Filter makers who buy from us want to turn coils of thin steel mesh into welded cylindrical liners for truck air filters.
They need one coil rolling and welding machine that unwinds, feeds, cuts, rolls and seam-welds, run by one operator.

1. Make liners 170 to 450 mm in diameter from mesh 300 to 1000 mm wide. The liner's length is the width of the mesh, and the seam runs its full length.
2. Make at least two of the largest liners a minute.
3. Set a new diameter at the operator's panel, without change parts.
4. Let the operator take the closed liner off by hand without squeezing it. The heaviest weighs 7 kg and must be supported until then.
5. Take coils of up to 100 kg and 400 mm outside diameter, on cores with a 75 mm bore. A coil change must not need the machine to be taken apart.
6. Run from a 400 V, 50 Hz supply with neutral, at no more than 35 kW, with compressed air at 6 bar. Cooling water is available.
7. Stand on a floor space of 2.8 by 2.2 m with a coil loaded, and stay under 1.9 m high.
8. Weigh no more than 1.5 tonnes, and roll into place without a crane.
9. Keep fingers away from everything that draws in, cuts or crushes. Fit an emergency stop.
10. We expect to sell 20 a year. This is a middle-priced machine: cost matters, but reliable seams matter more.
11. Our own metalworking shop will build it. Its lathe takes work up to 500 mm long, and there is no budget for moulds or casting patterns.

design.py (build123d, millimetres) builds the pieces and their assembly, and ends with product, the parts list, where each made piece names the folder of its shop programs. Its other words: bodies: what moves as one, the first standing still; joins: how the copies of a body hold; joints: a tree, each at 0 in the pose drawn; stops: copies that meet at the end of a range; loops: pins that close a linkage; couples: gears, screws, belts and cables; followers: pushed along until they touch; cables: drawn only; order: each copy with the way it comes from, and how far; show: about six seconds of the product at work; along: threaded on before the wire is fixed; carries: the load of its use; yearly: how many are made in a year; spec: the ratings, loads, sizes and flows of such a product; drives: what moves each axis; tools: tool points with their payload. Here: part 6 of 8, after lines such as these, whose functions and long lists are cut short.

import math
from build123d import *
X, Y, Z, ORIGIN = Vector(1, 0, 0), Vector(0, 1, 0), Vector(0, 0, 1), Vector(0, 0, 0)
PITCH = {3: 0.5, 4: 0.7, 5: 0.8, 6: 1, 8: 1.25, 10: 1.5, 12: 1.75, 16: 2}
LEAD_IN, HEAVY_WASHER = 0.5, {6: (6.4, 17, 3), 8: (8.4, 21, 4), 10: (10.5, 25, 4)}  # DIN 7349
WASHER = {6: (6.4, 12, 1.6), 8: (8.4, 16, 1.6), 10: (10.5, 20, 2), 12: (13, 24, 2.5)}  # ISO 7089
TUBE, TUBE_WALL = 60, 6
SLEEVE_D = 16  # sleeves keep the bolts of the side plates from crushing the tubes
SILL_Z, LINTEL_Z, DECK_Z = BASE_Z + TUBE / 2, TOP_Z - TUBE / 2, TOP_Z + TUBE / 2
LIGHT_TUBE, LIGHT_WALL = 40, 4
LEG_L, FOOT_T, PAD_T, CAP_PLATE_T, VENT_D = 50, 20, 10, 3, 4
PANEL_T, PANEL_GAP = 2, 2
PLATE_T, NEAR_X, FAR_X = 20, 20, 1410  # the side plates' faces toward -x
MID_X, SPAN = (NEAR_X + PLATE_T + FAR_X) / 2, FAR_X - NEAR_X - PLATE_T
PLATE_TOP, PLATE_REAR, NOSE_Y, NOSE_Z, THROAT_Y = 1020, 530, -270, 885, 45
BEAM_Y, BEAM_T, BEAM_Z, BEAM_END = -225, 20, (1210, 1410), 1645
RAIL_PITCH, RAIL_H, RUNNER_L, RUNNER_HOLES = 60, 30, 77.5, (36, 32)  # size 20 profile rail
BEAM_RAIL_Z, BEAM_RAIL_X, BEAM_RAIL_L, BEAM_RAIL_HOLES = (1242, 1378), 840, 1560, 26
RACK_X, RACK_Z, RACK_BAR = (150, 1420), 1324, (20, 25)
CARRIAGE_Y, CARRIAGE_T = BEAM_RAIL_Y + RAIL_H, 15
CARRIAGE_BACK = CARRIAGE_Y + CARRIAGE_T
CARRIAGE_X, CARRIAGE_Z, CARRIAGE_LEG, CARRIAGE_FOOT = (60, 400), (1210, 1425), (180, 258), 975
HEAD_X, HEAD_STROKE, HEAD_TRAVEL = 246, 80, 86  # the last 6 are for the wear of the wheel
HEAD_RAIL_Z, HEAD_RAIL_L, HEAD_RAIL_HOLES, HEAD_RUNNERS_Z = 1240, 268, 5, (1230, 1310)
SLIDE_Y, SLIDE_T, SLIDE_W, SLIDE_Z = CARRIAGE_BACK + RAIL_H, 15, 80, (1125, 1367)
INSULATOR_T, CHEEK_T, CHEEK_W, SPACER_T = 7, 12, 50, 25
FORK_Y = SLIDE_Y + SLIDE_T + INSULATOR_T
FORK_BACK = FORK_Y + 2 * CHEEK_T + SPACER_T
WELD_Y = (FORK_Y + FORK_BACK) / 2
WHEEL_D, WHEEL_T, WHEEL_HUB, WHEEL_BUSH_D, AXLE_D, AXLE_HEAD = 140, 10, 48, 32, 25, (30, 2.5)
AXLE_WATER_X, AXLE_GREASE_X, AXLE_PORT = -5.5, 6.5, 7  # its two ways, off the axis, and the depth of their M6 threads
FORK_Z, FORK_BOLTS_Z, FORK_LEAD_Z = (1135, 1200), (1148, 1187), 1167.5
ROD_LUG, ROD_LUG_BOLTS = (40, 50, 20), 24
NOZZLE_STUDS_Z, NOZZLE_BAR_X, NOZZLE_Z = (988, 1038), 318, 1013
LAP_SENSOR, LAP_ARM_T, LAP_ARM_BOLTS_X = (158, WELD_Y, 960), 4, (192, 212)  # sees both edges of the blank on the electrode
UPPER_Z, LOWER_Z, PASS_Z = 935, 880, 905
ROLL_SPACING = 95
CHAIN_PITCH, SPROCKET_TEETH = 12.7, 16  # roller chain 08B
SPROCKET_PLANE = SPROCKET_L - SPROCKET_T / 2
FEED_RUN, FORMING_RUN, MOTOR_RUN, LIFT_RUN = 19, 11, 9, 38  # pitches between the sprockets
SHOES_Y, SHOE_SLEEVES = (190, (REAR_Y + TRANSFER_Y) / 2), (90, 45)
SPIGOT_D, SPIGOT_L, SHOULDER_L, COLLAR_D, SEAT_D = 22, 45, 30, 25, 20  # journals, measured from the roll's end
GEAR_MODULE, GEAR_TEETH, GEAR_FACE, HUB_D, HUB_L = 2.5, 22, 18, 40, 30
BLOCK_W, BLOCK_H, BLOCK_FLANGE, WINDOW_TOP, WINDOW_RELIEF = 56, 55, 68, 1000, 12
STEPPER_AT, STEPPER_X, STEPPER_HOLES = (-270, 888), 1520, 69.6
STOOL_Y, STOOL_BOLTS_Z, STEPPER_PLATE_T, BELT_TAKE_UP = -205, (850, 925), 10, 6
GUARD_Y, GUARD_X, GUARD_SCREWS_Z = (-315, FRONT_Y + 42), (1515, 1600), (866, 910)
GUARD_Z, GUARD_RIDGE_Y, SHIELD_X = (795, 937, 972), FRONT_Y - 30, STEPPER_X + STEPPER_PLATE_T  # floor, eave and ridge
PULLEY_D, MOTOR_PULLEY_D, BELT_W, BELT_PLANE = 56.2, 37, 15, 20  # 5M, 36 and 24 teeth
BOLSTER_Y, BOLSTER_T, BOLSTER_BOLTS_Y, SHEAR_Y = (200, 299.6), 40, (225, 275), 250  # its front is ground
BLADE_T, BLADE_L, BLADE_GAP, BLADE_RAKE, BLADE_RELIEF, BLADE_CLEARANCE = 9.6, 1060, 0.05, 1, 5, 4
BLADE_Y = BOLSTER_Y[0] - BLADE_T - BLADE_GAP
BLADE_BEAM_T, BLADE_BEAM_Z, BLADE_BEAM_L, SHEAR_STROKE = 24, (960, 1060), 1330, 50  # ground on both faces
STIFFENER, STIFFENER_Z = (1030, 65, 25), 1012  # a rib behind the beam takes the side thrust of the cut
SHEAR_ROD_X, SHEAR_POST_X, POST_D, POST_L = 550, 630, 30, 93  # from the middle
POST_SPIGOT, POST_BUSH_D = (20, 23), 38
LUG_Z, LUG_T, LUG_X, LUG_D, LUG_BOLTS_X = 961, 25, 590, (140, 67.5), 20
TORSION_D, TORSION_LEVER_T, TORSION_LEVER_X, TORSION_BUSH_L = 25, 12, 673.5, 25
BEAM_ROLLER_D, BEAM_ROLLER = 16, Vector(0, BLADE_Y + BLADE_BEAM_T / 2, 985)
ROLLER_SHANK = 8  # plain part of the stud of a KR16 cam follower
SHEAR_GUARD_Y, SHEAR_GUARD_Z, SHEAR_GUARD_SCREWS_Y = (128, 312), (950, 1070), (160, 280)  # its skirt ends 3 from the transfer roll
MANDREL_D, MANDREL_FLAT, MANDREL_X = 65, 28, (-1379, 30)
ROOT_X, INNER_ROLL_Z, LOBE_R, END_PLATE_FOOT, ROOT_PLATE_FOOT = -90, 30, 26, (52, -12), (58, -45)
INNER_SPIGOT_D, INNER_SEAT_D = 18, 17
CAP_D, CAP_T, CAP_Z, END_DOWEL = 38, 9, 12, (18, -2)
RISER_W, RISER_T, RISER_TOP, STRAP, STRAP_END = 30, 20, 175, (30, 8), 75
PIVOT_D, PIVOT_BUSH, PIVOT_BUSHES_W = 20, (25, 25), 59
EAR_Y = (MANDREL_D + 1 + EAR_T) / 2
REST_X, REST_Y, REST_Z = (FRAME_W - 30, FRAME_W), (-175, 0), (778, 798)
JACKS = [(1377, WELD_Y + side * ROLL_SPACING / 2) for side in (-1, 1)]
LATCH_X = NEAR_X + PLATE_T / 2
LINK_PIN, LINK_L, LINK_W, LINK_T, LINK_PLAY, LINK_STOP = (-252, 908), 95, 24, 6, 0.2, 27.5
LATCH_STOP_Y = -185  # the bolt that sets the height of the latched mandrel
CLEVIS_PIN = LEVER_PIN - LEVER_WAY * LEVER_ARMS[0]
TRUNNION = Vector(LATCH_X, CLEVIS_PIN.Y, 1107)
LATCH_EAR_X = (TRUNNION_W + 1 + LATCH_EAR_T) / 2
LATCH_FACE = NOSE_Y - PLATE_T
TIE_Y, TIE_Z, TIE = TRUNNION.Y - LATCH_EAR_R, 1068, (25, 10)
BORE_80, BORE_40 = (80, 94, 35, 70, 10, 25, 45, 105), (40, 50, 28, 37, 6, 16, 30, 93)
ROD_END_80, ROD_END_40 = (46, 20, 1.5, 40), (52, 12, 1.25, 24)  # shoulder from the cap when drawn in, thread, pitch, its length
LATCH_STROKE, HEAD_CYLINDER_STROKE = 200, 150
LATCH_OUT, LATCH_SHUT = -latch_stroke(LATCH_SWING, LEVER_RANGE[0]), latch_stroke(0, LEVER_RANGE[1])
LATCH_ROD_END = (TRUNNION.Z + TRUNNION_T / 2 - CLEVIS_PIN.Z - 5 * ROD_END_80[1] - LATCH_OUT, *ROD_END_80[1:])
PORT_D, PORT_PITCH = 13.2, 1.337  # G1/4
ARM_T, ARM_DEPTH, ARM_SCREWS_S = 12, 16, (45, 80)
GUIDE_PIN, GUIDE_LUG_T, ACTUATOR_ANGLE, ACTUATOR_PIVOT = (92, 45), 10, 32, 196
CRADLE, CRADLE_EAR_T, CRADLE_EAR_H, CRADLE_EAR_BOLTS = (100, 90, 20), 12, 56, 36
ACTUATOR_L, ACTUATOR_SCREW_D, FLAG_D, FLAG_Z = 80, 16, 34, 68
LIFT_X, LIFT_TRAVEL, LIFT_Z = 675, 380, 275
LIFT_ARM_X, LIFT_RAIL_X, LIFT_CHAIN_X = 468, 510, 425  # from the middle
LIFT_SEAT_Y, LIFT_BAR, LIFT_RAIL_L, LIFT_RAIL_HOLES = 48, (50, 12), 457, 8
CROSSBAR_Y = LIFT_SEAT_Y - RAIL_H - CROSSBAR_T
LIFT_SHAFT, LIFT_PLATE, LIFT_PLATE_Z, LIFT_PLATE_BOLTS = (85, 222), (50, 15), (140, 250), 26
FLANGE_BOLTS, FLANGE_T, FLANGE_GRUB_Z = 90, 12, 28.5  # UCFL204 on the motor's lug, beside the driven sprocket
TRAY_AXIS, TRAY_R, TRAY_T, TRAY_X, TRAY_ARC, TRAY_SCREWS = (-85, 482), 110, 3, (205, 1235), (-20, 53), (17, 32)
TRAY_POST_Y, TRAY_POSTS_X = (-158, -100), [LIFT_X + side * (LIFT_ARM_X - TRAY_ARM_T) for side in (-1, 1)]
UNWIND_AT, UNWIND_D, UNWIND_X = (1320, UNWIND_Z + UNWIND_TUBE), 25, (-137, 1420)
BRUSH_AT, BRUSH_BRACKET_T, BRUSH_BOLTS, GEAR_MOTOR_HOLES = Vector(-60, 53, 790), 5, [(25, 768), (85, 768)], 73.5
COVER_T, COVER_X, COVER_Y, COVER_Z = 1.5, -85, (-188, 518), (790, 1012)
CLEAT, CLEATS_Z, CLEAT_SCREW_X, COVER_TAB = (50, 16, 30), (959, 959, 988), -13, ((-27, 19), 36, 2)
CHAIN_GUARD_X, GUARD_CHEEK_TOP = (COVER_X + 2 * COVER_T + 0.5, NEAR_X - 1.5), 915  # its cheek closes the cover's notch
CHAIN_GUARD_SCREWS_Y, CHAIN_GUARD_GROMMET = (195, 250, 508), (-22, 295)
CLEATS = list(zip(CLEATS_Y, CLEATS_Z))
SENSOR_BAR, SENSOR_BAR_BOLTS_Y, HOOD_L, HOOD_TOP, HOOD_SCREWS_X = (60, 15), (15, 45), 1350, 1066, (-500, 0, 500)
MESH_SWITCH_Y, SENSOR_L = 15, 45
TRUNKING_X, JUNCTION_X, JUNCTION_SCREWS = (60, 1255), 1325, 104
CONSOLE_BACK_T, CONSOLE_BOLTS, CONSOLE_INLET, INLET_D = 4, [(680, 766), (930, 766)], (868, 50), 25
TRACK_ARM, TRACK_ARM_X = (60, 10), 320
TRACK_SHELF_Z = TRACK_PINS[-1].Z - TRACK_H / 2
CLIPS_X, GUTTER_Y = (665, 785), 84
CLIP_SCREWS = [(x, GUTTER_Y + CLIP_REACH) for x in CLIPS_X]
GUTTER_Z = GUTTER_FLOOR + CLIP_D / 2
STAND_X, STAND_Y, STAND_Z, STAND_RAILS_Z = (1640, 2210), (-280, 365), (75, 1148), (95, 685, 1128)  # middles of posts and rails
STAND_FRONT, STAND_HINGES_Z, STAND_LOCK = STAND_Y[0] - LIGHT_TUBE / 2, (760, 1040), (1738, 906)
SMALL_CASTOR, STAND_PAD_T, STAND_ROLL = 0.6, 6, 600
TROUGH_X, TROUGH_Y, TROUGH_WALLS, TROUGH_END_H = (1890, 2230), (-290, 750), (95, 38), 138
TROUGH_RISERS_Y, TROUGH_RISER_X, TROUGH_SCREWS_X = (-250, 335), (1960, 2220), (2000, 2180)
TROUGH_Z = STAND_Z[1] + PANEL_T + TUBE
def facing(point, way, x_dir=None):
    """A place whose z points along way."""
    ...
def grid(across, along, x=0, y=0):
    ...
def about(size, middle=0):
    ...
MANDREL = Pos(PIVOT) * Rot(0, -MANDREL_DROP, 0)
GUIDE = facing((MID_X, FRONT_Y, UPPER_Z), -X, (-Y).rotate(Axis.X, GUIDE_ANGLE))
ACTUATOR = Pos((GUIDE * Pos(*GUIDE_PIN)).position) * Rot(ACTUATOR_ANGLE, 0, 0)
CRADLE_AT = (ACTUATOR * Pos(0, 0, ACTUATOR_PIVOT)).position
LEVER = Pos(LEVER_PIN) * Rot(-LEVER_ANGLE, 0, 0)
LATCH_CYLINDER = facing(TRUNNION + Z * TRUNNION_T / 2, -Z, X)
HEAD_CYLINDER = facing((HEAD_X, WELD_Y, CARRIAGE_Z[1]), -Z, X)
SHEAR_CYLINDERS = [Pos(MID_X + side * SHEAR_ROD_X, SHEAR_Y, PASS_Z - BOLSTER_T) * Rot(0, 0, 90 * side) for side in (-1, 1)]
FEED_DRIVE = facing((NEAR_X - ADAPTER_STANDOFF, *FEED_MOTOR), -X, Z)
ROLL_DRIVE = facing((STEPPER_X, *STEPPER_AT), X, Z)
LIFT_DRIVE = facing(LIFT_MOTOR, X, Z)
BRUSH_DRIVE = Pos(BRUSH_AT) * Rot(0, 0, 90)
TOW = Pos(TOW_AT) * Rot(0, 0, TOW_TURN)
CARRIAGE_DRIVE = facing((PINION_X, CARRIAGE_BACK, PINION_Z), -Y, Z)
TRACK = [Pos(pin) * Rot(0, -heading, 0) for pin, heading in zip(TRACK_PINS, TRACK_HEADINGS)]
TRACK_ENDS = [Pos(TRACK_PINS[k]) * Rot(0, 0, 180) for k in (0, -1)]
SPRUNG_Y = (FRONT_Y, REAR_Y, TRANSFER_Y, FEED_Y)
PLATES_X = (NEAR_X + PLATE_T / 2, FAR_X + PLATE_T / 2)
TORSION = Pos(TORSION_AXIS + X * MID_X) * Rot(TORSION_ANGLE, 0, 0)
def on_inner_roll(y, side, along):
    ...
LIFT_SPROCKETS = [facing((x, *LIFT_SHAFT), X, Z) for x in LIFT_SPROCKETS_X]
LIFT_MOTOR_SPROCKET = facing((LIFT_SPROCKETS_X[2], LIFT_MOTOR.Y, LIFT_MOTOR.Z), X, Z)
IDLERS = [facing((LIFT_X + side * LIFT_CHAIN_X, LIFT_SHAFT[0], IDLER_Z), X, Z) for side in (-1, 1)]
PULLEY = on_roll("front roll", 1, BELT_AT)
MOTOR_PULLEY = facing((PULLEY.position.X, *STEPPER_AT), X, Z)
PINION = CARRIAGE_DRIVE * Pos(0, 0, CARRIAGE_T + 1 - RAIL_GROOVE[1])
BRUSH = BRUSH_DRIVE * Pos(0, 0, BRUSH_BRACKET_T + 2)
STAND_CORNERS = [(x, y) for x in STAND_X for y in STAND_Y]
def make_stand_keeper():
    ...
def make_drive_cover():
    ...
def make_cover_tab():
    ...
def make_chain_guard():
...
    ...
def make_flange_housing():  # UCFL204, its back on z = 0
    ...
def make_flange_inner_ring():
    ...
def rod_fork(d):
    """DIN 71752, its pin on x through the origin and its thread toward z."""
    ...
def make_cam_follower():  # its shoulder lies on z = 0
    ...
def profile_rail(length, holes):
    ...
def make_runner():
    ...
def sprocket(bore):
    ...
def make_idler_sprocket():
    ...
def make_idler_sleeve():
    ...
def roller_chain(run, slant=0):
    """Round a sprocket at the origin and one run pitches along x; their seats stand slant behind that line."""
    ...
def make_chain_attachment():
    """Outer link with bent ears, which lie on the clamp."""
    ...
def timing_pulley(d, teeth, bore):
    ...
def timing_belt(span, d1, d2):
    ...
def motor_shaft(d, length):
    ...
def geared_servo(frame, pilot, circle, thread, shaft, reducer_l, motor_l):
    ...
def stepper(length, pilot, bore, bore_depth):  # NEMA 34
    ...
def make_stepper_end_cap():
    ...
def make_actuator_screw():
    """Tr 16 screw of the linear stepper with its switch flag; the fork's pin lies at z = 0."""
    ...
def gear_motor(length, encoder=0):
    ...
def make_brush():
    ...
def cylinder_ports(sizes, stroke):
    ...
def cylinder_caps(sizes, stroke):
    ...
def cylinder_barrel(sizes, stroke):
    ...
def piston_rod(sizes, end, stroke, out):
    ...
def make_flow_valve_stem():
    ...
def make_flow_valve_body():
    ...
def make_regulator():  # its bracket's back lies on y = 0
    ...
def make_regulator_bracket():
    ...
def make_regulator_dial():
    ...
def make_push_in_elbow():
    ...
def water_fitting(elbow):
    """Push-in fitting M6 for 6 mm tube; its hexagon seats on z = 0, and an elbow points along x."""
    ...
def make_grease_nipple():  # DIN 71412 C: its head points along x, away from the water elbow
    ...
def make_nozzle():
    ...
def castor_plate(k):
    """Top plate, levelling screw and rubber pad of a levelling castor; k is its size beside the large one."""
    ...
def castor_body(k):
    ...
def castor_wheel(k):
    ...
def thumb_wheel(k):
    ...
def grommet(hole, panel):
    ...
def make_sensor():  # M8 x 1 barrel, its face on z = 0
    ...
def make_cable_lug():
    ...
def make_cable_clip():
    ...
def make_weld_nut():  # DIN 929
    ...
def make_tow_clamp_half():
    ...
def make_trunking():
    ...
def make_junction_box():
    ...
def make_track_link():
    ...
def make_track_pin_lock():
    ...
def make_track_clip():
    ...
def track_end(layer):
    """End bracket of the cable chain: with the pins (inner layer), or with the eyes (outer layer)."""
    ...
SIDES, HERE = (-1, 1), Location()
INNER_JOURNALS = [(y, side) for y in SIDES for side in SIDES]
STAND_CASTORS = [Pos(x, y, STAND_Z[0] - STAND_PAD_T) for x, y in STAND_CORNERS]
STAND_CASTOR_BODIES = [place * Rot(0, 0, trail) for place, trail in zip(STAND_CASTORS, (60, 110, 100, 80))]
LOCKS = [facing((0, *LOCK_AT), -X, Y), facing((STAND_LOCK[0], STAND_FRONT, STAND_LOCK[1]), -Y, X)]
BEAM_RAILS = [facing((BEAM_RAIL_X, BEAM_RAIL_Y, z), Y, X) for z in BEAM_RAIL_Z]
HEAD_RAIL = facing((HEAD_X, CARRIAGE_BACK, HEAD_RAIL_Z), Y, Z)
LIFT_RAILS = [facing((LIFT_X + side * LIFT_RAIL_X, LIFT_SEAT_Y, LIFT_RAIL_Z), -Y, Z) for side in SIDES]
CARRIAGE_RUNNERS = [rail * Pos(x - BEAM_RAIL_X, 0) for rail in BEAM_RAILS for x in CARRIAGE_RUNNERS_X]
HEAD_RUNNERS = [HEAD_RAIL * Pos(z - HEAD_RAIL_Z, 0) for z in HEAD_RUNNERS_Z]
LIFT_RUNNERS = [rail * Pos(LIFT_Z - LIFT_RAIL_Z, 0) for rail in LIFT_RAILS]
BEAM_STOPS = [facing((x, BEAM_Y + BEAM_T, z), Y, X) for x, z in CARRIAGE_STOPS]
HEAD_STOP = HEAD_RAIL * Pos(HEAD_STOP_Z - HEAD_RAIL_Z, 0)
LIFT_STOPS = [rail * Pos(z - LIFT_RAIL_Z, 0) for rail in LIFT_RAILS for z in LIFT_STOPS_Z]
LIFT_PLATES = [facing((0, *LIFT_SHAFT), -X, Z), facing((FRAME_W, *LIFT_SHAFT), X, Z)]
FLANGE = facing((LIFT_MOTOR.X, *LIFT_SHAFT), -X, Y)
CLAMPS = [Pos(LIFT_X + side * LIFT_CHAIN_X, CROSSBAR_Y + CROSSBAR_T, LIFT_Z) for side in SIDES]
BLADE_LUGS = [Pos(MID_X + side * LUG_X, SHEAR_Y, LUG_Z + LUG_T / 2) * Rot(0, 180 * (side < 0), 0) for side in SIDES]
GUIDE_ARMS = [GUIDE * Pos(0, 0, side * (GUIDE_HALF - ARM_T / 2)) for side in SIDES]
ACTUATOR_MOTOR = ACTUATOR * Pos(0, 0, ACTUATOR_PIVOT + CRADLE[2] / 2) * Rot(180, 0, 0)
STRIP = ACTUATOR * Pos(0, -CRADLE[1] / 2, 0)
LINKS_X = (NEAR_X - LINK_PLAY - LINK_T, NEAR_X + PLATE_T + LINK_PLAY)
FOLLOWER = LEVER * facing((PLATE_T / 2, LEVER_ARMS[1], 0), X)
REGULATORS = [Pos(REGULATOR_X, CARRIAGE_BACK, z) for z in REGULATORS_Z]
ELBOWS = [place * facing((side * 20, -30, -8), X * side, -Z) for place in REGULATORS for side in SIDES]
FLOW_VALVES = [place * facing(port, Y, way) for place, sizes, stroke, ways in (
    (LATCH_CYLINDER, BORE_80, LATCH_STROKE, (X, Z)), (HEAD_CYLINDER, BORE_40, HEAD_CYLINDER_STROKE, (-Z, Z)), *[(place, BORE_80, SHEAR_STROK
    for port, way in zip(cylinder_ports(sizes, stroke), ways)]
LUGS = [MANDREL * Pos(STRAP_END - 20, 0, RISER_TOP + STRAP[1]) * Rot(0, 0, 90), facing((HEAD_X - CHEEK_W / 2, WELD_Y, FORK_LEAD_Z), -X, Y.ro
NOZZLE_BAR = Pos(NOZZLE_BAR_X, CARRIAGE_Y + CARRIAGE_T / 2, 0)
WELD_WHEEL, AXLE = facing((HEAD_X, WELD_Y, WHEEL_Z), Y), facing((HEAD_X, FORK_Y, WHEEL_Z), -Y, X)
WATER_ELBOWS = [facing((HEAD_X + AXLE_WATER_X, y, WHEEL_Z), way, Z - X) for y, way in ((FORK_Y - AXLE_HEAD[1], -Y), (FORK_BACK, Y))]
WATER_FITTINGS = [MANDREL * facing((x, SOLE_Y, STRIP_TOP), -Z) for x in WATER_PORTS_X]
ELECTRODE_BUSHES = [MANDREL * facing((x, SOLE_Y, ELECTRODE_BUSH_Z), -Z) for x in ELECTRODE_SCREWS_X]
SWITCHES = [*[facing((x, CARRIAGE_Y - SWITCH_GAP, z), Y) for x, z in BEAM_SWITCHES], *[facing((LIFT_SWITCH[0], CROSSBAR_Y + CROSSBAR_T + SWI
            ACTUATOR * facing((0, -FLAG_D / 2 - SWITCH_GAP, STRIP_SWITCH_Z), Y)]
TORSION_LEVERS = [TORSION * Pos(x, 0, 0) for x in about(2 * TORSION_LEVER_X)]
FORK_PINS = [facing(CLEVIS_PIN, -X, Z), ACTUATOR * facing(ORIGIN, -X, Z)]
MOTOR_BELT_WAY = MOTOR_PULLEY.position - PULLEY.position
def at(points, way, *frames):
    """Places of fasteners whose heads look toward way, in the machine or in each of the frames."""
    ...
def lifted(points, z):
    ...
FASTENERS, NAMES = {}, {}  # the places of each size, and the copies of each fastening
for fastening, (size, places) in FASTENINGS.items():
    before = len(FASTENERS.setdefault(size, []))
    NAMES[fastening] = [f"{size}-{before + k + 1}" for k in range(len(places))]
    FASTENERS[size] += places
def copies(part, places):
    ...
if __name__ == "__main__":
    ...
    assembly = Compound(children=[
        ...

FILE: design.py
        FEED_DRIVE * geared_servo(80, 60, 70, 6, SEAT_D, 110, 135),  # Feed servo-1
        FEED_DRIVE * motor_shaft(SEAT_D, 40),  # Feed servo shaft-1
        PULLEY * timing_pulley(PULLEY_D, 36, SEAT_D),  # Roll pulley-1
        MOTOR_PULLEY * timing_pulley(MOTOR_PULLEY_D, 24, 14),  # Motor pulley-1
        facing((PULLEY * Pos(0, 0, BELT_PLANE)).position, X, MOTOR_BELT_WAY) * timing_belt(MOTOR_BELT_WAY.length, PULLEY_D, MOTOR_PULLEY_D),  # Motor belt-1
        Pos(0, STOOL_Y, 0) * make_stepper_stool(),  # Stepper stool-1
        Pos(STEPPER_X, 0, 0) * make_stepper_plate(),  # Stepper plate-1
        ROLL_DRIVE * stepper(135, 73, 14, 15),  # Stepper-1
        ROLL_DRIVE * make_stepper_end_cap(),  # Stepper end cap-1
        ROLL_DRIVE * motor_shaft(14, 37),  # Stepper shaft-1
        Pos(SHIELD_X, 0, 0) * make_belt_shield(),  # Belt shield-1
        Pos(GUARD_X[1], 0, 0) * make_belt_guard(),  # Belt guard-1
        Pos(COVER_X, 0, 0) * make_drive_cover(),  # Drive cover-1
        Pos(0, COVER_Y[0], CLEATS_Z[0] + 7) * make_cover_tab(),  # Cover tab-1
        HERE * make_chain_guard(),  # Chain guard-1
        Pos(CHAIN_GUARD_X[0], 0, 0) * make_guard_cheek(),  # Guard cheek-1
        Pos(*CHAIN_GUARD_GROMMET, DECK_Z + COVER_T) * grommet(INLET_D, COVER_T),  # Guard grommet-1
        *copies(make_cover_cleat(), [Pos(NEAR_X, *p) for p in CLEATS]),  # Cover cleat
        Pos(MID_X, 0, PLATE_TOP) * make_sensor_bar(),  # Sensor bar-1
        Pos(MID_X, 0, PLATE_TOP) * make_sensor_hood(),  # Sensor hood-1
        facing((MID_X, MESH_SWITCH_Y, PLATE_TOP - 15), -Z) * make_sensor(),  # Mesh sensor-1
        Pos(0, 0, PLATE_TOP + SENSOR_BAR[1]) * make_trunking(),  # Trunking-1
        Pos(JUNCTION_X, 0, PLATE_TOP + SENSOR_BAR[1] / 2) * make_junction_box(),  # Junction box-1
        Pos(BRUSH_AT) * make_brush_bracket(),  # Brush bracket-1
        BRUSH_DRIVE * gear_motor(177),  # Brush motor-1
        BRUSH_DRIVE * motor_shaft(15, 42),  # Brush motor shaft-1
        BRUSH * make_brush(),  # Brush-1

        Pos(MID_X, SHEAR_Y, PASS_Z) * make_bolster(),  # Bolster-1
        Pos(MID_X, BOLSTER_Y[0] - BLADE_T, PASS_Z) * make_lower_blade(),  # Lower blade-1
        Pos(MID_X, SHEAR_Y, PASS_Z) * make_hold_down(),  # Hold down-1
        *copies(ring(POST_D + 0.05, POST_BUSH_D, BOLSTER_T), [Pos(MID_X + side * SHEAR_POST_X, SHEAR_Y, PASS_Z - BOLSTER_T) for side in SIDES]),  # Post bush
        *copies(cylinder_caps(BORE_80, SHEAR_STROKE), SHEAR_CYLINDERS),  # Shear cylinder caps
        *copies(cylinder_barrel(BORE_80, SHEAR_STROKE), SHEAR_CYLINDERS),  # Shear cylinder barrel
        *copies(piston_rod(BORE_80, ROD_END_80, SHEAR_STROKE, SHEAR_STROKE), SHEAR_CYLINDERS),  # Shear rod
        Pos(MID_X, BLADE_Y, 0) * make_blade_beam(),  # Blade beam-1
        Pos(MID_X, BLADE_Y + BLADE_BEAM_T, STIFFENER_Z) * make_beam_stiffener(),  # Beam stiffener-1
        Pos(MID_X, BLADE_Y, 0) * make_upper_blade(),  # Upper blade-1
        *copies(make_blade_lug(), BLADE_LUGS),  # Blade lug
        *copies(make_blade_shim(), [Pos(MID_X + side * LUG_X, BLADE_Y + BLADE_BEAM_T, LUG_Z + LUG_T / 2) for side in SIDES]),  # Blade shim
        *copies(make_guide_post(), [Pos(MID_X + side * SHEAR_POST_X, SHEAR_Y, LUG_Z) for side in SIDES]),  # Guide post
        *copies(make_beam_roller(), [facing(BEAM_ROLLER + X * (MID_X + side * BLADE_BEAM_L / 2), X * side) for side in SIDES]),  # Beam roller
        TORSION * make_torsion_shaft(),  # Torsion shaft-1
        *copies(make_torsion_lever(), TORSION_LEVERS),  # Torsion lever
        *copies(ring(TORSION_D + 0.05, TORSION_D + 3, TORSION_BUSH_L), [TORSION * facing(X * side * (SPAN / 2 + PLATE_T), X * -side) for side in SIDES]),  # Torsion bush
        *copies(make_guard_block(), [Pos(x, 0, 0) for x in PLATES_X]),  # Guard block
        Pos(MID_X, 0, SHEAR_GUARD_Z[1] + COVER_T) * make_shear_guard(),  # Shear guard-1
        Pos(MID_X, 0, PLATE_TOP) * make_guard_shelf(),  # Guard shelf-1
        *copies(make_weld_nut(), at(lifted(CLIP_SCREWS, PLATE_TOP), -Z)),  # Weld nut
        *copies(make_cable_clip(), [Pos(x, GUTTER_Y, GUTTER_Z) for x in CLIPS_X]),  # Cable clip

        *copies(make_pivot_ear(), [Pos(0, WELD_Y + side * EAR_Y, 0) for side in SIDES]),  # Pivot ear
        MANDREL * make_mandrel_bar(),  # Mandrel bar-1
        *copies(ring(PIVOT_D + 0.05, *PIVOT_BUSH), [MANDREL * facing(Y * side * PIVOT_BUSHES_W / 2, Y * -side) for side in SIDES]),  # Pivot bush
        MANDREL * Pos(MANDREL_X[0], 0, 0) * make_mandrel_end_plate(),  # Mandrel end plate-1
        MANDREL * Pos(ROOT_X, 0, 0) * Rot(0, 0, 180) * make_mandrel_root_plate(),  # Mandrel root plate-1
        MANDREL * facing((MANDREL_X[0] - PLATE_T, 0, CAP_Z), -X) * make_mandrel_cap(),  # Mandrel cap-1
        MANDREL * make_electrode_insulator(),  # Electrode insulator-1
        *copies(make_electrode_bush(), ELECTRODE_BUSHES),  # Electrode bush
        MANDREL * make_electrode_sole(),  # Electrode sole-1
        *copies(water_fitting(False), WATER_FITTINGS),  # Water fitting
        MANDREL * make_electrode_bar(),  # Electrode bar-1
        MANDREL * make_copper_riser(),  # Copper riser-1
        MANDREL * Pos(0, 0, RISER_TOP) * make_copper_strap(),  # Copper strap-1
        *copies(make_cable_lug(), LUGS),  # Cable lug
        *copies(make_inner_roll(), [MANDREL * Pos((MANDREL_X[0] + ROOT_X) / 2, y, INNER_ROLL_Z) for y in about(ROLL_SPACING)]),  # Inner roll
        *copies(make_inner_journal(), [on_inner_roll(*journal_at, 0) for journal_at in INNER_JOURNALS]),  # Inner journal
        *copies(ring(22.86, 35, 10), [on_inner_roll(*journal_at, 3) for journal_at in INNER_JOURNALS]),  # Mandrel outer ring
        *copies(ring(INNER_SEAT_D, 22.8, 10), [on_inner_roll(*journal_at, 3) for journal_at in INNER_JOURNALS]),  # Mandrel inner ring

        Pos(LATCH_X, LATCH_FACE, 0) * make_latch_plate(),  # Latch plate-1
        *copies(make_latch_ear(), [Pos(TRUNNION + X * side * LATCH_EAR_X) for side in SIDES]),  # Latch ear
        Pos(LATCH_X, TIE_Y, TIE_Z) * make_latch_tie(),  # Latch tie-1
        Pos(TRUNNION) * make_trunnion_block(),  # Trunnion block-1
        LATCH_CYLINDER * cylinder_caps(BORE_80, LATCH_STROKE),  # Latch cylinder caps-1
        LATCH_CYLINDER * cylinder_barrel(BORE_80, LATCH_STROKE),  # Latch cylinder barrel-1
        LATCH_CYLINDER * piston_rod(BORE_80, LATCH_ROD_END, LATCH_STROKE, LATCH_OUT),  # Latch rod-1
        Pos(CLEVIS_PIN) * rod_fork(20),  # Latch fork-1
        FORK_PINS[0] * fork_pin(20),  # Latch fork pin-1
        *copies(make_latch_link(), [Pos(x, *LINK_PIN) for x in LINKS_X]),  # Latch link
        LEVER * make_latch_lever(),  # Latch lever-1
        FOLLOWER * make_cam_follower(),  # Cam follower-1
        *copies(make_flow_valve_stem(), FLOW_VALVES),  # Flow valve stem
        *copies(make_flow_valve_body(), FLOW_VALVES),  # Flow valve body

        GUIDE * make_guide_sheet(),  # Guide sheet-1
        GUIDE * make_guide_lug(),  # Guide lug-1
        *copies(make_guide_arm(), GUIDE_ARMS),  # Guide arm
        *copies(ring(COLLAR_D + 0.05, COLLAR_D + 3, ARM_T), [place * Pos(0, 0, -ARM_T / 2) for place in GUIDE_ARMS]),  # Arm bush
        Pos(MID_X, BEAM_Y, 0) * make_hanger(),  # Hanger-1
        *copies(make_cradle_ear(), [Pos(CRADLE_AT + X * x) for x in about(CRADLE[0] + 1 + CRADLE_EAR_T)]),  # Cradle ear
        ACTUATOR * Pos(0, 0, ACTUATOR_PIVOT) * make_cradle(),  # Cradle-1
        ACTUATOR_MOTOR * stepper(ACTUATOR_L, 38, ACTUATOR_SCREW_D, ACTUATOR_L),  # Actuator-1
        ACTUATOR * make_actuator_screw(),  # Actuator screw-1
        ACTUATOR * rod_fork(10),  # Actuator fork-1
        FORK_PINS[1] * fork_pin(10),  # Actuator fork pin-1
        FORK_PINS[1] * Pos(0, 0, 10.1) * circlip(10),  # Small circlip-1
        STRIP * make_switch_strip(),  # Switch strip-1
        *copies(make_sensor(), SWITCHES),  # Proximity switch

        HERE * make_near_upright(),  # Near upright-1
        Pos(PLATES_X[1], BEAM_Y, 0) * make_far_upright(),  # Far upright-1
        Pos(0, BEAM_Y, 0) * make_beam(),  # Beam-1
        Pos(0, BEAM_Y + BEAM_T, RACK_Z) * make_rack(),  # Rack-1
        *copies(profile_rail(BEAM_RAIL_L, BEAM_RAIL_HOLES), BEAM_RAILS),  # Beam rail
        *copies(make_runner(), CARRIAGE_RUNNERS),  # Carriage runner
        *copies(make_rail_stop(), [*BEAM_STOPS, *LIFT_STOPS, HEAD_STOP]),  # Rail stop
        Pos(0, CARRIAGE_Y, 0) * make_carriage_plate(),  # Carriage plate-1
        CARRIAGE_DRIVE * geared_servo(60, 40, 52, 5, 14, 80, 115),  # Carriage servo-1
        CARRIAGE_DRIVE * motor_shaft(14, 35),  # Carriage servo shaft-1
        PINION * make_pinion(),  # Pinion-1
        Pos(HEAD_X, WELD_Y, CARRIAGE_Z[1]) * make_cylinder_shelf(),  # Cylinder shelf-1
        HEAD_CYLINDER * cylinder_caps(BORE_40, HEAD_CYLINDER_STROKE),  # Head cylinder caps-1
        HEAD_CYLINDER * cylinder_barrel(BORE_40, HEAD_CYLINDER_STROKE),  # Head cylinder barrel-1
        HEAD_CYLINDER * piston_rod(BORE_40, ROD_END_40, HEAD_CYLINDER_STROKE, 0),  # Head rod-1
        HEAD_RAIL * profile_rail(HEAD_RAIL_L, HEAD_RAIL_HOLES),  # Head rail-1
        *copies(make_runner(), HEAD_RUNNERS),  # Head runner
        Pos(HEAD_X, SLIDE_Y, 0) * make_head_slide(),  # Head slide-1
        make_tow_arm(),  # Tow arm-1
        *copies(make_tow_clamp_half(), [TOW, TOW * Rot(0, 180, 0)]),  # Tow clamp half
        Pos(HEAD_X, WELD_Y, SLIDE_Z[1]) * make_rod_lug(),  # Rod lug-1
        Pos(HEAD_X, SLIDE_Y + SLIDE_T, 0) * make_insulator_plate(),  # Insulator plate-1
        *copies(make_fork_cheek(), [Pos(HEAD_X, y, 0) for y in (FORK_Y, FORK_BACK - CHEEK_T)]),  # Fork cheek
        Pos(HEAD_X, FORK_Y + CHEEK_T, 0) * make_fork_spacer(),  # Fork spacer-1
        *copies(make_insulating_bush(), at([(HEAD_X, FORK_BACK, z) for z in FORK_BOLTS_Z], Y)),  # Insulating bush
        WELD_WHEEL * make_weld_wheel(),  # Weld wheel-1
        WELD_WHEEL * make_wheel_bush(),  # Wheel bush-1
        AXLE * make_wheel_axle(),  # Wheel axle-1
        *copies(water_fitting(True), WATER_ELBOWS),  # Water elbow
        AXLE * Pos(AXLE_GREASE_X, 0, AXLE_HEAD[1]) * make_grease_nipple(),  # Grease nipple-1
        Pos(0, 0, CARRIAGE_FOOT) * make_lap_sensor_arm(),  # Lap sensor arm-1

        facing(LAP_SENSOR, -Z) * make_sensor(),  # Lap sensor-1
        Pos(0, CARRIAGE_BACK, 0) * make_regulator_plate(),  # Regulator plate-1
        *copies(make_regulator(), REGULATORS),  # Regulator
        *copies(make_regulator_bracket(), REGULATORS),  # Regulator bracket
        *copies(make_regulator_dial(), REGULATORS),  # Regulator dial
        *copies(make_push_in_elbow(), ELBOWS),  # Air elbow
        NOZZLE_BAR * make_nozzle_bar(),  # Nozzle bar-1
        NOZZLE_BAR * facing(Z * NOZZLE_Z, -X, Y) * make_nozzle(),  # Nozzle-1
        Pos(TRACK_ARM_X, 0, CARRIAGE_Z[1]) * make_track_arm(),  # Track arm-1
        Pos(0, 0, TRACK_SHELF_Z) * make_track_shelf(),  # Track shelf-1
        TRACK_ENDS[0] * track_end(1),  # Track start-1
        TRACK_ENDS[1] * track_end(0),  # Track end-1
        *copies(make_track_link(), TRACK),  # Track link
        *copies(make_track_pin_lock(), TRACK),  # Track pin lock
        *copies(make_track_clip(), TRACK),  # Track clip

        *copies(profile_rail(LIFT_RAIL_L, LIFT_RAIL_HOLES), LIFT_RAILS),  # Lift rail
        *copies(make_runner(), LIFT_RUNNERS),  # Lift runner
        Pos(LIFT_X, CROSSBAR_Y, LIFT_Z) * make_crossbar(),  # Crossbar-1
        *copies(make_chain_clamp(), CLAMPS),  # Chain clamp
        *copies(make_chain_attachment(), CLAMPS),  # Chain attachment
        *copies(make_tray_arm(), [Pos(LIFT_X + side * LIFT_ARM_X, 0, 0) for side in SIDES]),  # Tray arm
        *copies(make_tray_post(), [Pos(x, 0, 0) for x in TRAY_POSTS_X]),  # Tray post
        Pos(0, *TRAY_AXIS) * make_tray(),  # Tray-1
        Pos(0, *LIFT_SHAFT) * make_lift_shaft(),  # Lift shaft-1
        *copies(make_lift_bearing_plate(), LIFT_PLATES),  # Lift bearing plate
        *copies(ring(23.86, 32, 7), at([Z * (LIFT_PLATE[1] - 8)], Z, *LIFT_PLATES)),  # Lift outer ring
        *copies(ring(SEAT_D, 23.8, 7), at([Z * (LIFT_PLATE[1] - 8)], Z, *LIFT_PLATES)),  # Lift inner ring
        FLANGE * make_flange_housing(),  # Flange housing-1
        FLANGE * make_flange_inner_ring(),  # Flange inner ring-1
        *copies(make_idler_sprocket(), IDLERS),  # Idler sprocket
        *copies(make_idler_sleeve(), IDLERS),  # Idler sleeve
        *copies(roller_chain(LIFT_RUN), [place * Pos(0, 0, SPROCKET_PLANE) for place in LIFT_SPROCKETS[:2]]),  # Lift chain
        LIFT_DRIVE * gear_motor(230, 25),  # Lift motor-1
        LIFT_DRIVE * motor_shaft(15, 42),  # Lift motor shaft-1
        LIFT_MOTOR_SPROCKET * sprocket(15),  # Lift motor sprocket-1

        *copies(make_stand_post(), [Pos(*STAND_CORNERS[k]) for k in (0, 1, 3)]),  # Stand post
        Pos(*STAND_CORNERS[2]) * make_stand_hinge_post(),  # Stand hinge post-1
        *copies(make_stand_cross_rail(), [Pos(0, y, z) for y in STAND_Y for z in STAND_RAILS_Z]),  # Stand cross rail
        *copies(make_stand_side_rail(), [Pos(x, 0, z) for x in STAND_X for z in STAND_RAILS_Z]),  # Stand side rail
        *copies(make_stand_pad(), [Pos(x, y, STAND_Z[0]) for x, y in STAND_CORNERS]),  # Stand pad
        Pos(0, 0, STAND_Z[1]) * make_stand_top(),  # Stand top-1
        Pos(0, STAND_Y[1] + LIGHT_TUBE / 2, 0) * make_stand_back(),  # Stand back-1
        Pos(0, STAND_FRONT, 0) * make_stand_door(),  # Stand door-1
        LOCKS[1] * Pos(0, 0, -PANEL_T) * make_stand_keeper(),  # Stand keeper-1
        *copies(make_trough_riser(), [Pos(0, y, TROUGH_Z - TUBE / 2) for y in TROUGH_RISERS_Y]),  # Trough riser
        Pos(0, 0, TROUGH_Z) * make_trough(),  # Trough-1
        Pos(0, TROUGH_Y[0], TROUGH_Z) * make_trough_end(),  # Trough end-1
        *copies(castor_plate(SMALL_CASTOR), STAND_CASTORS),  # Small castor plate
        *copies(castor_body(SMALL_CASTOR), STAND_CASTOR_BODIES),  # Small castor body
        *copies(castor_wheel(SMALL_CASTOR), STAND_CASTOR_BODIES),  # Small castor wheel
        *copies(thumb_wheel(SMALL_CASTOR), STAND_CASTOR_BODIES),  # Small castor thumb wheel

        *copies(button_screw(4, 8), FASTENERS["Button screw M4x8"]),  # Button screw M4x8
        *copies(button_screw(4, 10), FASTENERS["Button screw M4x10"]),  # Button screw M4x10
        *copies(button_screw(5, 8), FASTENERS["Button screw M5x8"]),  # Button screw M5x8
        *copies(button_screw(5, 10), FASTENERS["Button screw M5x10"]),  # Button screw M5x10
        *copies(cap_screw(4, 8), FASTENERS["Cap screw M4x8"]),  # Cap screw M4x8
        *copies(cap_screw(4, 12), FASTENERS["Cap screw M4x12"]),  # Cap screw M4x12
        *copies(cap_screw(4, 20), FASTENERS["Cap screw M4x20"]),  # Cap screw M4x20
        *copies(cap_screw(5, 8), FASTENERS["Cap screw M5x8"]),  # Cap screw M5x8
        *copies(cap_screw(5, 20), FASTENERS["Cap screw M5x20"]),  # Cap screw M5x20
        *copies(cap_screw(5, 25), FASTENERS["Cap screw M5x25"]),  # Cap screw M5x25
        *copies(cap_screw(6, 12), FASTENERS["Cap screw M6x12"]),  # Cap screw M6x12
        *copies(cap_screw(6, 16), FASTENERS["Cap screw M6x16"]),  # Cap screw M6x16
        *copies(cap_screw(6, 20), FASTENERS["Cap screw M6x20"]),  # Cap screw M6x20
        *copies(cap_screw(6, 25), FASTENERS["Cap screw M6x25"]),  # Cap screw M6x25
        *copies(cap_screw(6, 30), FASTENERS["Cap screw M6x30"]),  # Cap screw M6x30
        *copies(cap_screw(6, 35), FASTENERS["Cap screw M6x35"]),  # Cap screw M6x35
        *copies(cap_screw(6, 40), FASTENERS["Cap screw M6x40"]),  # Cap screw M6x40
        *copies(cap_screw(6, 65), FASTENERS["Cap screw M6x65"]),  # Cap screw M6x65
        *copies(cap_screw(8, 20), FASTENERS["Cap screw M8x20"]),  # Cap screw M8x20
        *copies(cap_screw(8, 30), FASTENERS["Cap screw M8x30"]),  # Cap screw M8x30
        *copies(cap_screw(8, 35), FASTENERS["Cap screw M8x35"]),  # Cap screw M8x35
        *copies(cap_screw(8, 40), FASTENERS["Cap screw M8x40"]),  # Cap screw M8x40
        *copies(cap_screw(8, 45), FASTENERS["Cap screw M8x45"]),  # Cap screw M8x45
        *copies(cap_screw(8, 50), FASTENERS["Cap screw M8x50"]),  # Cap screw M8x50
        *copies(cap_screw(8, 80), FASTENERS["Cap screw M8x80"]),  # Cap screw M8x80
        *copies(cap_screw(8, 120), FASTENERS["Cap screw M8x120"]),  # Cap screw M8x120
        *copies(cap_screw(10, 25), FASTENERS["Cap screw M10x25"]),  # Cap screw M10x25
        *copies(cap_screw(10, 30), FASTENERS["Cap screw M10x30"]),  # Cap screw M10x30
        *copies(cap_screw(10, 35), FASTENERS["Cap screw M10x35"]),  # Cap screw M10x35
        *copies(cap_screw(10, 40), FASTENERS["Cap screw M10x40"]),  # Cap screw M10x40
        *copies(cap_screw(10, 45), FASTENERS["Cap screw M10x45"]),  # Cap screw M10x45
        *copies(cap_screw(10, 60), FASTENERS["Cap screw M10x60"]),  # Cap screw M10x60
        *copies(cap_screw(10, 65), FASTENERS["Cap screw M10x65"]),  # Cap screw M10x65
        *copies(cap_screw(10, 80), FASTENERS["Cap screw M10x80"]),  # Cap screw M10x80
        *copies(cap_screw(12, 55), FASTENERS["Cap screw M12x55"]),  # Cap screw M12x55
        *copies(countersunk_screw(4, 12), FASTENERS["Countersunk screw M4x12"]),  # Countersunk screw M4x12
        *copies(countersunk_screw(5, 16), FASTENERS["Countersunk screw M5x16"]),  # Countersunk screw M5x16
        *copies(countersunk_screw(5, 20), FASTENERS["Countersunk screw M5x20"]),  # Countersunk screw M5x20
        *copies(countersunk_screw(5, 35), FASTENERS["Countersunk screw M5x35"]),  # Countersunk screw M5x35
        *copies(countersunk_screw(6, 20), FASTENERS["Countersunk screw M6x20"]),  # Countersunk screw M6x20
        *copies(countersunk_screw(6, 30), FASTENERS["Countersunk screw M6x30"]),  # Countersunk screw M6x30
        *copies(countersunk_screw(8, 25), FASTENERS["Countersunk screw M8x25"]),  # Countersunk screw M8x25
        *copies(countersunk_screw(10, 55), FASTENERS["Countersunk screw M10x55"]),  # Countersunk screw M10x55
        *copies(countersunk_screw(12, 50), FASTENERS["Countersunk screw M12x50"]),  # Countersunk screw M12x50
        *copies(ring(10.5, SLEEVE_D, TUBE - TUBE_WALL), FASTENERS["Crush sleeve"]),  # Crush sleeve
        *copies(dowel(6, 30), FASTENERS["Dowel 6x30"]),  # Dowel 6x30
        *copies(dowel(6, 40), FASTENERS["Dowel 6x40"]),  # Dowel 6x40
        *copies(dowel(8, 30), FASTENERS["Dowel 8x30"]),  # Dowel 8x30
        *copies(dowel(8, 32), FASTENERS["Dowel 8x32"]),  # Dowel 8x32
        *copies(dowel(12, 30), FASTENERS["Dowel 12x30"]),  # Dowel 12x30
        *copies(dowel(12, 32), FASTENERS["Dowel 12x32"]),  # Dowel 12x32
        *copies(dowel(16, 40), FASTENERS["Dowel 16x40"]),  # Dowel 16x40
        *copies(dowel(20, 120), FASTENERS["Dowel 20x120"]),  # Dowel 20x120
        *copies(ring(*HEAVY_WASHER[6]), FASTENERS["Heavy washer M6"]),  # Heavy washer M6
        *copies(ring(*HEAVY_WASHER[8]), FASTENERS["Heavy washer M8"]),  # Heavy washer M8
        *copies(ring(*HEAVY_WASHER[10]), FASTENERS["Heavy washer M10"]),  # Heavy washer M10
        *copies(hex_bolt(5, 8), FASTENERS["Hex bolt M5x8"]),  # Hex bolt M5x8
        *copies(hex_bolt(8, 12), FASTENERS["Hex bolt M8x12"]),  # Hex bolt M8x12
        *copies(hex_bolt(8, 70), FASTENERS["Hex bolt M8x70"]),  # Hex bolt M8x70
        *copies(hex_bolt(8, 110), FASTENERS["Hex bolt M8x110"]),  # Hex bolt M8x110
        *copies(hex_bolt(10, 45), FASTENERS["Hex bolt M10x45"]),  # Hex bolt M10x45
        *copies(hex_bolt(10, 50), FASTENERS["Hex bolt M10x50"]),  # Hex bolt M10x50
        *copies(hex_bolt(10, 55), FASTENERS["Hex bolt M10x55"]),  # Hex bolt M10x55
        *copies(make_key(), FASTENERS["Key"]),  # Key
        *copies(nut(4), FASTENERS["Nut M4"]),  # Nut M4
        *copies(nut(6), FASTENERS["Nut M6"]),  # Nut M6
        *copies(nut(8), FASTENERS["Nut M8"]),  # Nut M8
        *copies(nut(10), FASTENERS["Nut M10"]),  # Nut M10
        *copies(nut(12), FASTENERS["Nut M12"]),  # Nut M12
        *copies(nut(16), FASTENERS["Nut M16"]),  # Nut M16
        *copies(set_screw(4, 12), FASTENERS["Set screw M4x12"]),  # Set screw M4x12
        *copies(set_screw(6, 8), FASTENERS["Set screw M6x8"]),  # Set screw M6x8
        *copies(set_screw(10, 20), FASTENERS["Set screw M10x20"]),  # Set screw M10x20
        *copies(stud(6, 110), FASTENERS["Stud M6x110"]),  # Stud M6x110
        *copies(thin_nut(8), FASTENERS["Thin nut M8x1"]),  # Thin nut M8x1
        *copies(thin_nut(10), FASTENERS["Thin nut M10"]),  # Thin nut M10
        *copies(thin_nut(12), FASTENERS["Thin nut M12x1.25"]),  # Thin nut M12x1.25
        *copies(thin_nut(16), FASTENERS["Thin nut M16x1.5"]),  # Thin nut M16x1.5
        *copies(thin_nut(20), FASTENERS["Thin nut M20x1.5"]),  # Thin nut M20x1.5
        *copies(ring(*WASHER[6]), FASTENERS["Washer M6"]),  # Washer M6
        *copies(ring(*WASHER[8]), FASTENERS["Washer M8"]),  # Washer M8
        *copies(ring(*WASHER[10]), FASTENERS["Washer M10"]),  # Washer M10
        *copies(ring(*WASHER[12]), FASTENERS["Washer M12"]),  # Washer M12
    ])


# ---------------------------------------------------------------- pieces


def made(material, finish, names):
    return {name: {"folder": name.lower().replace(" ", "_"), "material": material, "finish": finish, **({"threads": PLANNED_THREADS[name]} if name in PLANNED_THREADS else {})} for name in names.split(", ")}


def bought(name, material, finish, grams, threads=(), **more):
    return {"bought": name, "material": material, "finish": finish, "grams": grams, **({"threads": list(threads)} if threads else {}), **more}


def threads(d, points, way, length, pitch=None, male=False):
    return [{"male": male, "d": d, "pitch": pitch or PITCH[d], "from": tuple(Vector(p)), "to": tuple(Vector(p) + way * length)} for p in points]


def hub_thread(bore, hub, z):
    return threads(6, [(0, hub / 2, z)], -Y, (hub - bore) / 2)


def cylinder_unit(name, rod_name, sizes, end, stroke, out, grams):
    bore, _, _, pitch, screw, _, _, _ = sizes
    unit = f"tie-rod air cylinder {bore} x {stroke}, magnetic piston with two reed switches, {round(bore * bore * math.pi * 0.015) * 10} N at 6 bar"
    return {f"{name} caps": bought(unit, "aluminium", "black paint", grams[0], threads(screw, grid(pitch, pitch), -Z, 18) + threads(PORT_D, cylinder_ports(sizes, stroke), -Y, 10, PORT_PITCH)),
            f"{name} barrel": bought(unit, "aluminium", "aluminium", grams[1]),
            rod_name: bought(unit, "steel", "chrome", grams[2], threads(end[1], [Z * (end[0] + out)], Z, end[3], end[2], True))}


def castor_unit(name, unit, k):
    return {f"{name} {part}": bought(unit, material, finish, round(grams * k**3)) for part, material, finish, grams in (
        ("plate", "steel", "black paint", 700), ("body", "aluminium", "#ecebe4 paint", 900), ("wheel", "PA6", "black plastic", 140), ("thumb wheel", "PA6", "black plastic" if k == 1 else "red plastic", 55))}


STANDARDS = {"Cap screw": "ISO4762", "Button screw": "ISO7380", "Countersunk screw": "ISO10642", "Hex bolt": "ISO4017", "Set screw": "ISO4026", "Stud": "ROD",
             "Nut": "ISO4032", "Thin nut": "ISO4035", "Dowel": "ISO2338", "Washer": "ISO7089"}
PAINT, BLACK = "#d8d9db paint", "blackened steel"
RUNNER_THREADS = threads(5, lifted(grid(*RUNNER_HOLES), RAIL_H), -Z, 6)
GEAR_MOTOR_THREADS = threads(6, grid(GEAR_MOTOR_HOLES, GEAR_MOTOR_HOLES), -Z, 16)
FEED_SERVO, CARRIAGE_SERVO = "AC servo motor 750 W 220 V with encoder and planetary gearbox 16:1", "AC servo motor 400 W 220 V with encoder and planetary gearbox 10:1"
STEPPER, LINEAR_STEPPER = "stepper motor NEMA 34 x 151, 12 N m, 6 A", "linear stepper motor NEMA 34 x 80 with through lead screw Tr 16 x 4, 4 A"
LIFT_GEAR_MOTOR, BRUSH_GEAR_MOTOR = "AC gear motor 120 W 220 V, 60:1, with brake and encoder", "AC gear motor 90 W 220 V, 3:1"
TRACK_UNIT, PANEL_DEVICE = "cable chain 35 x 60, pitch 85, with end brackets", "22 mm panel operator with two-pole contact block, 24 V"
IDLER, HINGE, LOCK, FLOW_VALVE = "idler sprocket 08B-1, 16 teeth, with ball bearing, bore 12", "cabinet hinge 46 x 38", "flush cabinet lock 74 x 32 with sliding tongue", "one-way flow control valve G1/4 for 8 mm tube"
REGULATOR, SCREEN = "air regulator G1/4 with bracket, gauge and reverse-flow check valve, 0.5 to 8.5 bar", "touch screen 7 inch, 24 V 7 W"
CABLE_GLAND, FLANGE_BEARING = "brass cable gland M50 x 1.5 with long thread and locknut, cable 27 to 35 mm", "two-bolt flange bearing unit UCFL204, bore 20"
LIFT_CHAIN = f"roller chain 08B-1, simplex, {2 * LIFT_RUN + SPROCKET_TEETH} pitches, with one bent-eared attachment link"
SETTING_THREADS = threads(10, [(PLATE_T / 2, y, PLATE_TOP) for y in SPRUNG_Y], -Z, PLATE_TOP - WINDOW_TOP)
PLANNED_THREADS = {
    "Far side plate": SETTING_THREADS, "Near side plate": SETTING_THREADS + threads(10, [(PLATE_T / 2, LATCH_STOP_Y, NOSE_Z)], Z, 26),
    "Foot plate": threads(16, [ORIGIN], Z, FOOT_T), "Rod lug": threads(12, [ORIGIN], -Z, ROD_LUG[2], 1.25), "Rest bar": threads(10, lifted(JACKS, REST_Z[0]), Z, REST_Z[1] - REST_Z[0]),
    "Carriage plate": threads(6, [(CARRIAGE_LEG[1], CARRIAGE_T / 2, z) for z in NOZZLE_STUDS_Z], -X, 16)}
RATINGS = {"Servo drive 750": ("servo drive 750 W 220 V, 5 A, 15 A peak", 1500), "Servo drive 400": ("servo drive 400 W 220 V, 2.8 A, 9 A peak", 1000),
           "Stepper drive": ("stepper drive 220 V AC, 7 A", 700), "Actuator drive": ("stepper drive 24 V, 4.2 A", 300), "Motor relay unit": ("reversing relay and speed control unit for two AC motors, 220 V 3 A", 500),
           "Drive contactor": ("contactor 400 V 18 A, four poles, coil 24 V", 400), "Weld contactor": ("contactor 400 V 95 A, coil 24 V", 1600), "PLC": ("PLC 24 V, 32 inputs, 24 outputs, four pulse axes", 700),
           "Branch breakers": ("miniature circuit breakers 220 V, two poles, 16 A and 6 A", 480),
           "Safety relay": ("safety relay 24 V, two channels", 220), "Power supply": ("power supply 220 V to 24 V 10 A, fused", 1000), "Terminal strip": ("terminal strip on DIN rail, 60 ways, with earth terminals", 900),
           "Transformer": ("water-cooled resistance welding transformer 400 V, 35 kVA, with thermostat", 175000), "Weld controller": ("thyristor weld controller 400 V 100 A, water-cooled", 14000),
           "Valve island": ("valve island, four 5/3 solenoid valves 24 V with pilot check valves", 2400), "Air unit": ("air filter, regulator and lubricator G3/8 with shut-off valve and pressure switch 24 V", 1500),
           "Water manifold": ("cooling water manifold G1/2 with flow switch 24 V", 2000),
           "Earthing reactor": ("earthing reactor for a welding transformer's secondary, 400 V insulation", 5500), "Console terminals": ("terminal block on DIN rail, 24 ways, 24 V", 120)}
PIECES = {
    **made("mild steel S235", PAINT, "Near base rail, Front base rail, Base stub, Sill, Far base rail, Rear rail, Near top rail, Far top rail, Front top rail, Outrigger, Outrigger cap, Front post, Inner post, "
           "Corner post, Near rear post, Far rear post, Door post, Hinge post, Leg, Foot plate, Castor pad, Floor bearer, Floor plate, Rest bar, Chain pan, Panel tab, Door keeper, Lift rail bar, Idler lug, Lift motor lug, Switch lug, Unwinder arm, "
           "Unwinder brace, Arm cap, Stand post, Stand hinge post, Stand cross rail, Stand side rail, Stand pad, Stand keeper, Trough riser"),
    **made("steel DC01", PAINT, "Lift panel, Breaker panel, Side door, Rear panel, Far panel, Cabinet roof, Drive cover, Cover tab, Belt guard, Belt shield, Sensor hood, Stand top, Stand back, Stand door"),
    **made("steel DC01", "black paint", "Chain guard, Guard cheek"),
    **made("stainless steel 304", "stainless steel", "Front sheet, Return guide, End stop, Table, Console shell, Console floor, Console front side, Console rear side, Console back, Guide sheet, Guide lug, Tray, "
           "Track shelf, Trough, Trough end, Shear guard, Guard shelf, Feed guard"),
    **made("mild steel S235", "zinc steel", "Near side plate, Far side plate, Bridge bar, Table bar, Bolster, Blade beam, Beam stiffener, Blade lug, Hold down, Finger bar, Guard block, Side guide, Guide nut bar, Entry block, Cover cleat, Sensor bar, "
           "Control plate, Brush bracket, Feed motor plate, Stepper stool, Stepper plate, Pivot ear, Near upright, Far upright, Rail stop, Regulator plate, Track arm, Crossbar, Chain clamp, Tray arm, Tray post, "
           "Lift bearing plate, Unwinder block, Coil disc, Latch plate, Latch tie, Hanger, Cradle ear"),
    **made("mild steel S235", "chrome", "Beam"),
    **made("mild steel S235", BLACK, "Guide arm, Cradle, Switch strip, Nozzle bar, Lap sensor arm"),
    **made("steel C45", "chrome", "Roll, Knurled sleeve, Inner roll, Mandrel bar, Mandrel end plate, Mandrel root plate, Mandrel cap, Latch ear, Latch link, Latch lever"),
    **made("steel C45", BLACK, "Plain journal, Gear journal, Chain journal, Belt journal, Inner journal, Bearing block, Spring pad, Guide post, Torsion lever, Trunnion block, Coil hub"),
    **made("steel C45", "steel", "Roll core, Roll gear, Pinion, Rack, Torsion shaft"),
    **made("hardened shaft steel", "ground steel", "Entry bar, Unwinder shaft, Lift shaft"),
    **made("spring steel", BLACK, "Roll spring"),
    **made("tool steel O1", "ground steel", "Lower blade, Upper blade"),
    **made("aluminium 6061-T6", "aluminium", "Carriage plate, Cylinder shelf, Head slide, Rod lug"),
    **made("copper", "copper", "Electrode bar, Electrode sole, Copper riser, Copper strap, Fork cheek, Fork spacer, Weld wheel"),
    **made("copper", "silver", "Wheel axle"),
    **made("phosphor bronze", "bronze", "Wheel bush"),
    **made("acetal (POM)", "white plastic", "Chain shoe"),
    **made("phenolic laminate", "#8a5a2b plastic", "Insulator plate, Insulating bush, Electrode insulator, Electrode bush"),
    **made("mild steel S235", "zinc steel", "Tow arm"),
    **made("stainless steel 304", "stainless steel", "Blade shim, Console cover"),
    **{size: {"bought": f"{STANDARDS[size.rsplit(' ', 1)[0]]} {size.rsplit(' ', 1)[1]}", "finish": BLACK if size.startswith(("Cap", "Set", "Countersunk")) else "zinc steel"} for size in FASTENERS if size.rsplit(" ", 1)[0] in STANDARDS},
    "Heavy washer M10": bought("heavy washer DIN 7349, 10.5 x 25 x 4", "steel", "zinc steel", 12),
    "Heavy washer M8": bought("heavy washer DIN 7349, 8.4 x 21 x 4", "steel", "zinc steel", 9),
    "Heavy washer M6": bought("heavy washer DIN 7349, 6.4 x 17 x 3", "steel", "zinc steel", 4.6),
    "Crush sleeve": bought("steel spacer sleeve 10.5 x 16 x 54", "steel", "zinc steel", 48),
    "Earth stud": bought("weld stud M6 x 16, ISO 13918 PT, steel 4.8, copper plated", "mild steel S235", "copper", 3, threads(6, [Z * 2], Z, 14, male=True)),
    "Key": bought("round-ended key 6 x 6 x 20, DIN 6885", "steel", "steel", 5),
    "Circlip": bought("shaft circlip DIN 471 20 x 1.2, groove 19 x 1.3", "spring steel", BLACK, 1.3, flexible=True),
    "Small circlip": bought("shaft circlip DIN 471 10 x 1, groove 9.6 x 1.1", "spring steel", BLACK, 0.43, flexible=True),
    "Latch fork pin": bought("headed fork pin 20 x 45 with circlip groove, for DIN 71752", "steel", "zinc steel", 125),
    "Actuator fork pin": bought("headed fork pin 10 x 23 with circlip groove, for DIN 71752", "steel", "zinc steel", 16),
    "Collar": bought("shaft collar DIN 705 A 25", "steel", "zinc steel", 94, hub_thread(UNWIND_D, 40, 8)),
    "Spacer sleeve": bought("steel spacer sleeve 8.4 x 16 x 27", "steel", "zinc steel", 31),
    **{name: bought(f"steel spacer sleeve 8.4 x 16 x {length}", "steel", "zinc steel", round(1.14 * length)) for name, length in zip(("Long shoe sleeve", "Short shoe sleeve"), SHOE_SLEEVES)},
    "Shim ring": bought("laminated peel-off shim 20 x 26 x 2, in layers of 0.05", "steel", "steel", 3.3),
    "Post bush": bought("sintered bronze bush 30 x 38 x 40", "bronze", "bronze", 116),
    "Pivot bush": bought("sintered bronze bush 20 x 25 x 25", "bronze", "bronze", 30),
    "Flange housing": bought(FLANGE_BEARING, "cast iron", "#3d5a48 paint", 380),
    "Flange inner ring": bought(FLANGE_BEARING, "bearing steel", "ground steel", 72, hub_thread(SEAT_D, 28.2, FLANGE_GRUB_Z)),
    "Torsion bush": bought("sintered bronze bush 25 x 28 x 25", "bronze", "bronze", 21),
    "Beam roller": bought("cam follower KR16, stud M6", "steel", "steel", 19, threads(6, [Z * -ROLLER_SHANK], -Z, 16 - ROLLER_SHANK, male=True)),
    "Arm bush": bought("sintered bronze bush 25 x 28 x 12", "bronze", "bronze", 10),
    **{f"{name} {which} ring": {"bought": f"BEARING {size}"} for name, size in (("Roll", 6004), ("Mandrel", 6003), ("Lift", 6804)) for which in ("inner", "outer")},
    "Star knob": bought("star knob 50, M10x40 stud, DIN 6336", "PA6", "black plastic", 68, threads(10, [ORIGIN], -Z, 40, male=True)),
    "Sprocket": bought("sprocket 08B-1, 16 teeth, bore 20, keyway 6", "steel", BLACK, 350, hub_thread(SEAT_D, 45, 8)),
    "Lift motor sprocket": bought("sprocket 08B-1, 16 teeth, bore 15, keyway 5", "steel", BLACK, 380, hub_thread(15, 45, 8)),
    "Idler sprocket": bought(IDLER, "steel", BLACK, 180),
    "Idler sleeve": bought(IDLER, "steel", "steel", 48),
    **{name: bought(f"roller chain 08B-1, simplex, {2 * run + SPROCKET_TEETH} pitches", "steel", "steel", round(8.9 * (2 * run + SPROCKET_TEETH)))
       for name, run in (("Motor chain", MOTOR_RUN), ("Feed chain", FEED_RUN), ("Forming chain", FORMING_RUN))},
    "Lift chain": bought(LIFT_CHAIN, "steel", "steel", round(8.9 * (2 * LIFT_RUN + SPROCKET_TEETH))),
    "Chain attachment": bought(LIFT_CHAIN, "steel", "steel", 18),
    "Roll pulley": bought("timing pulley HTD 5M, 36 teeth, 15 mm belt, bore 20, keyway", "aluminium", "aluminium", 135, hub_thread(SEAT_D, HUB_D, 5)),
    "Motor pulley": bought("timing pulley HTD 5M, 24 teeth, 15 mm belt, bore 14, keyway", "aluminium", "aluminium", 62, hub_thread(14, MOTOR_PULLEY_D - 5, 5)),
    "Motor belt": bought("timing belt round-tooth 5 mm, 15 wide, endless, 440 long, 88 teeth", "rubber", "black rubber", 21, flexible=True),
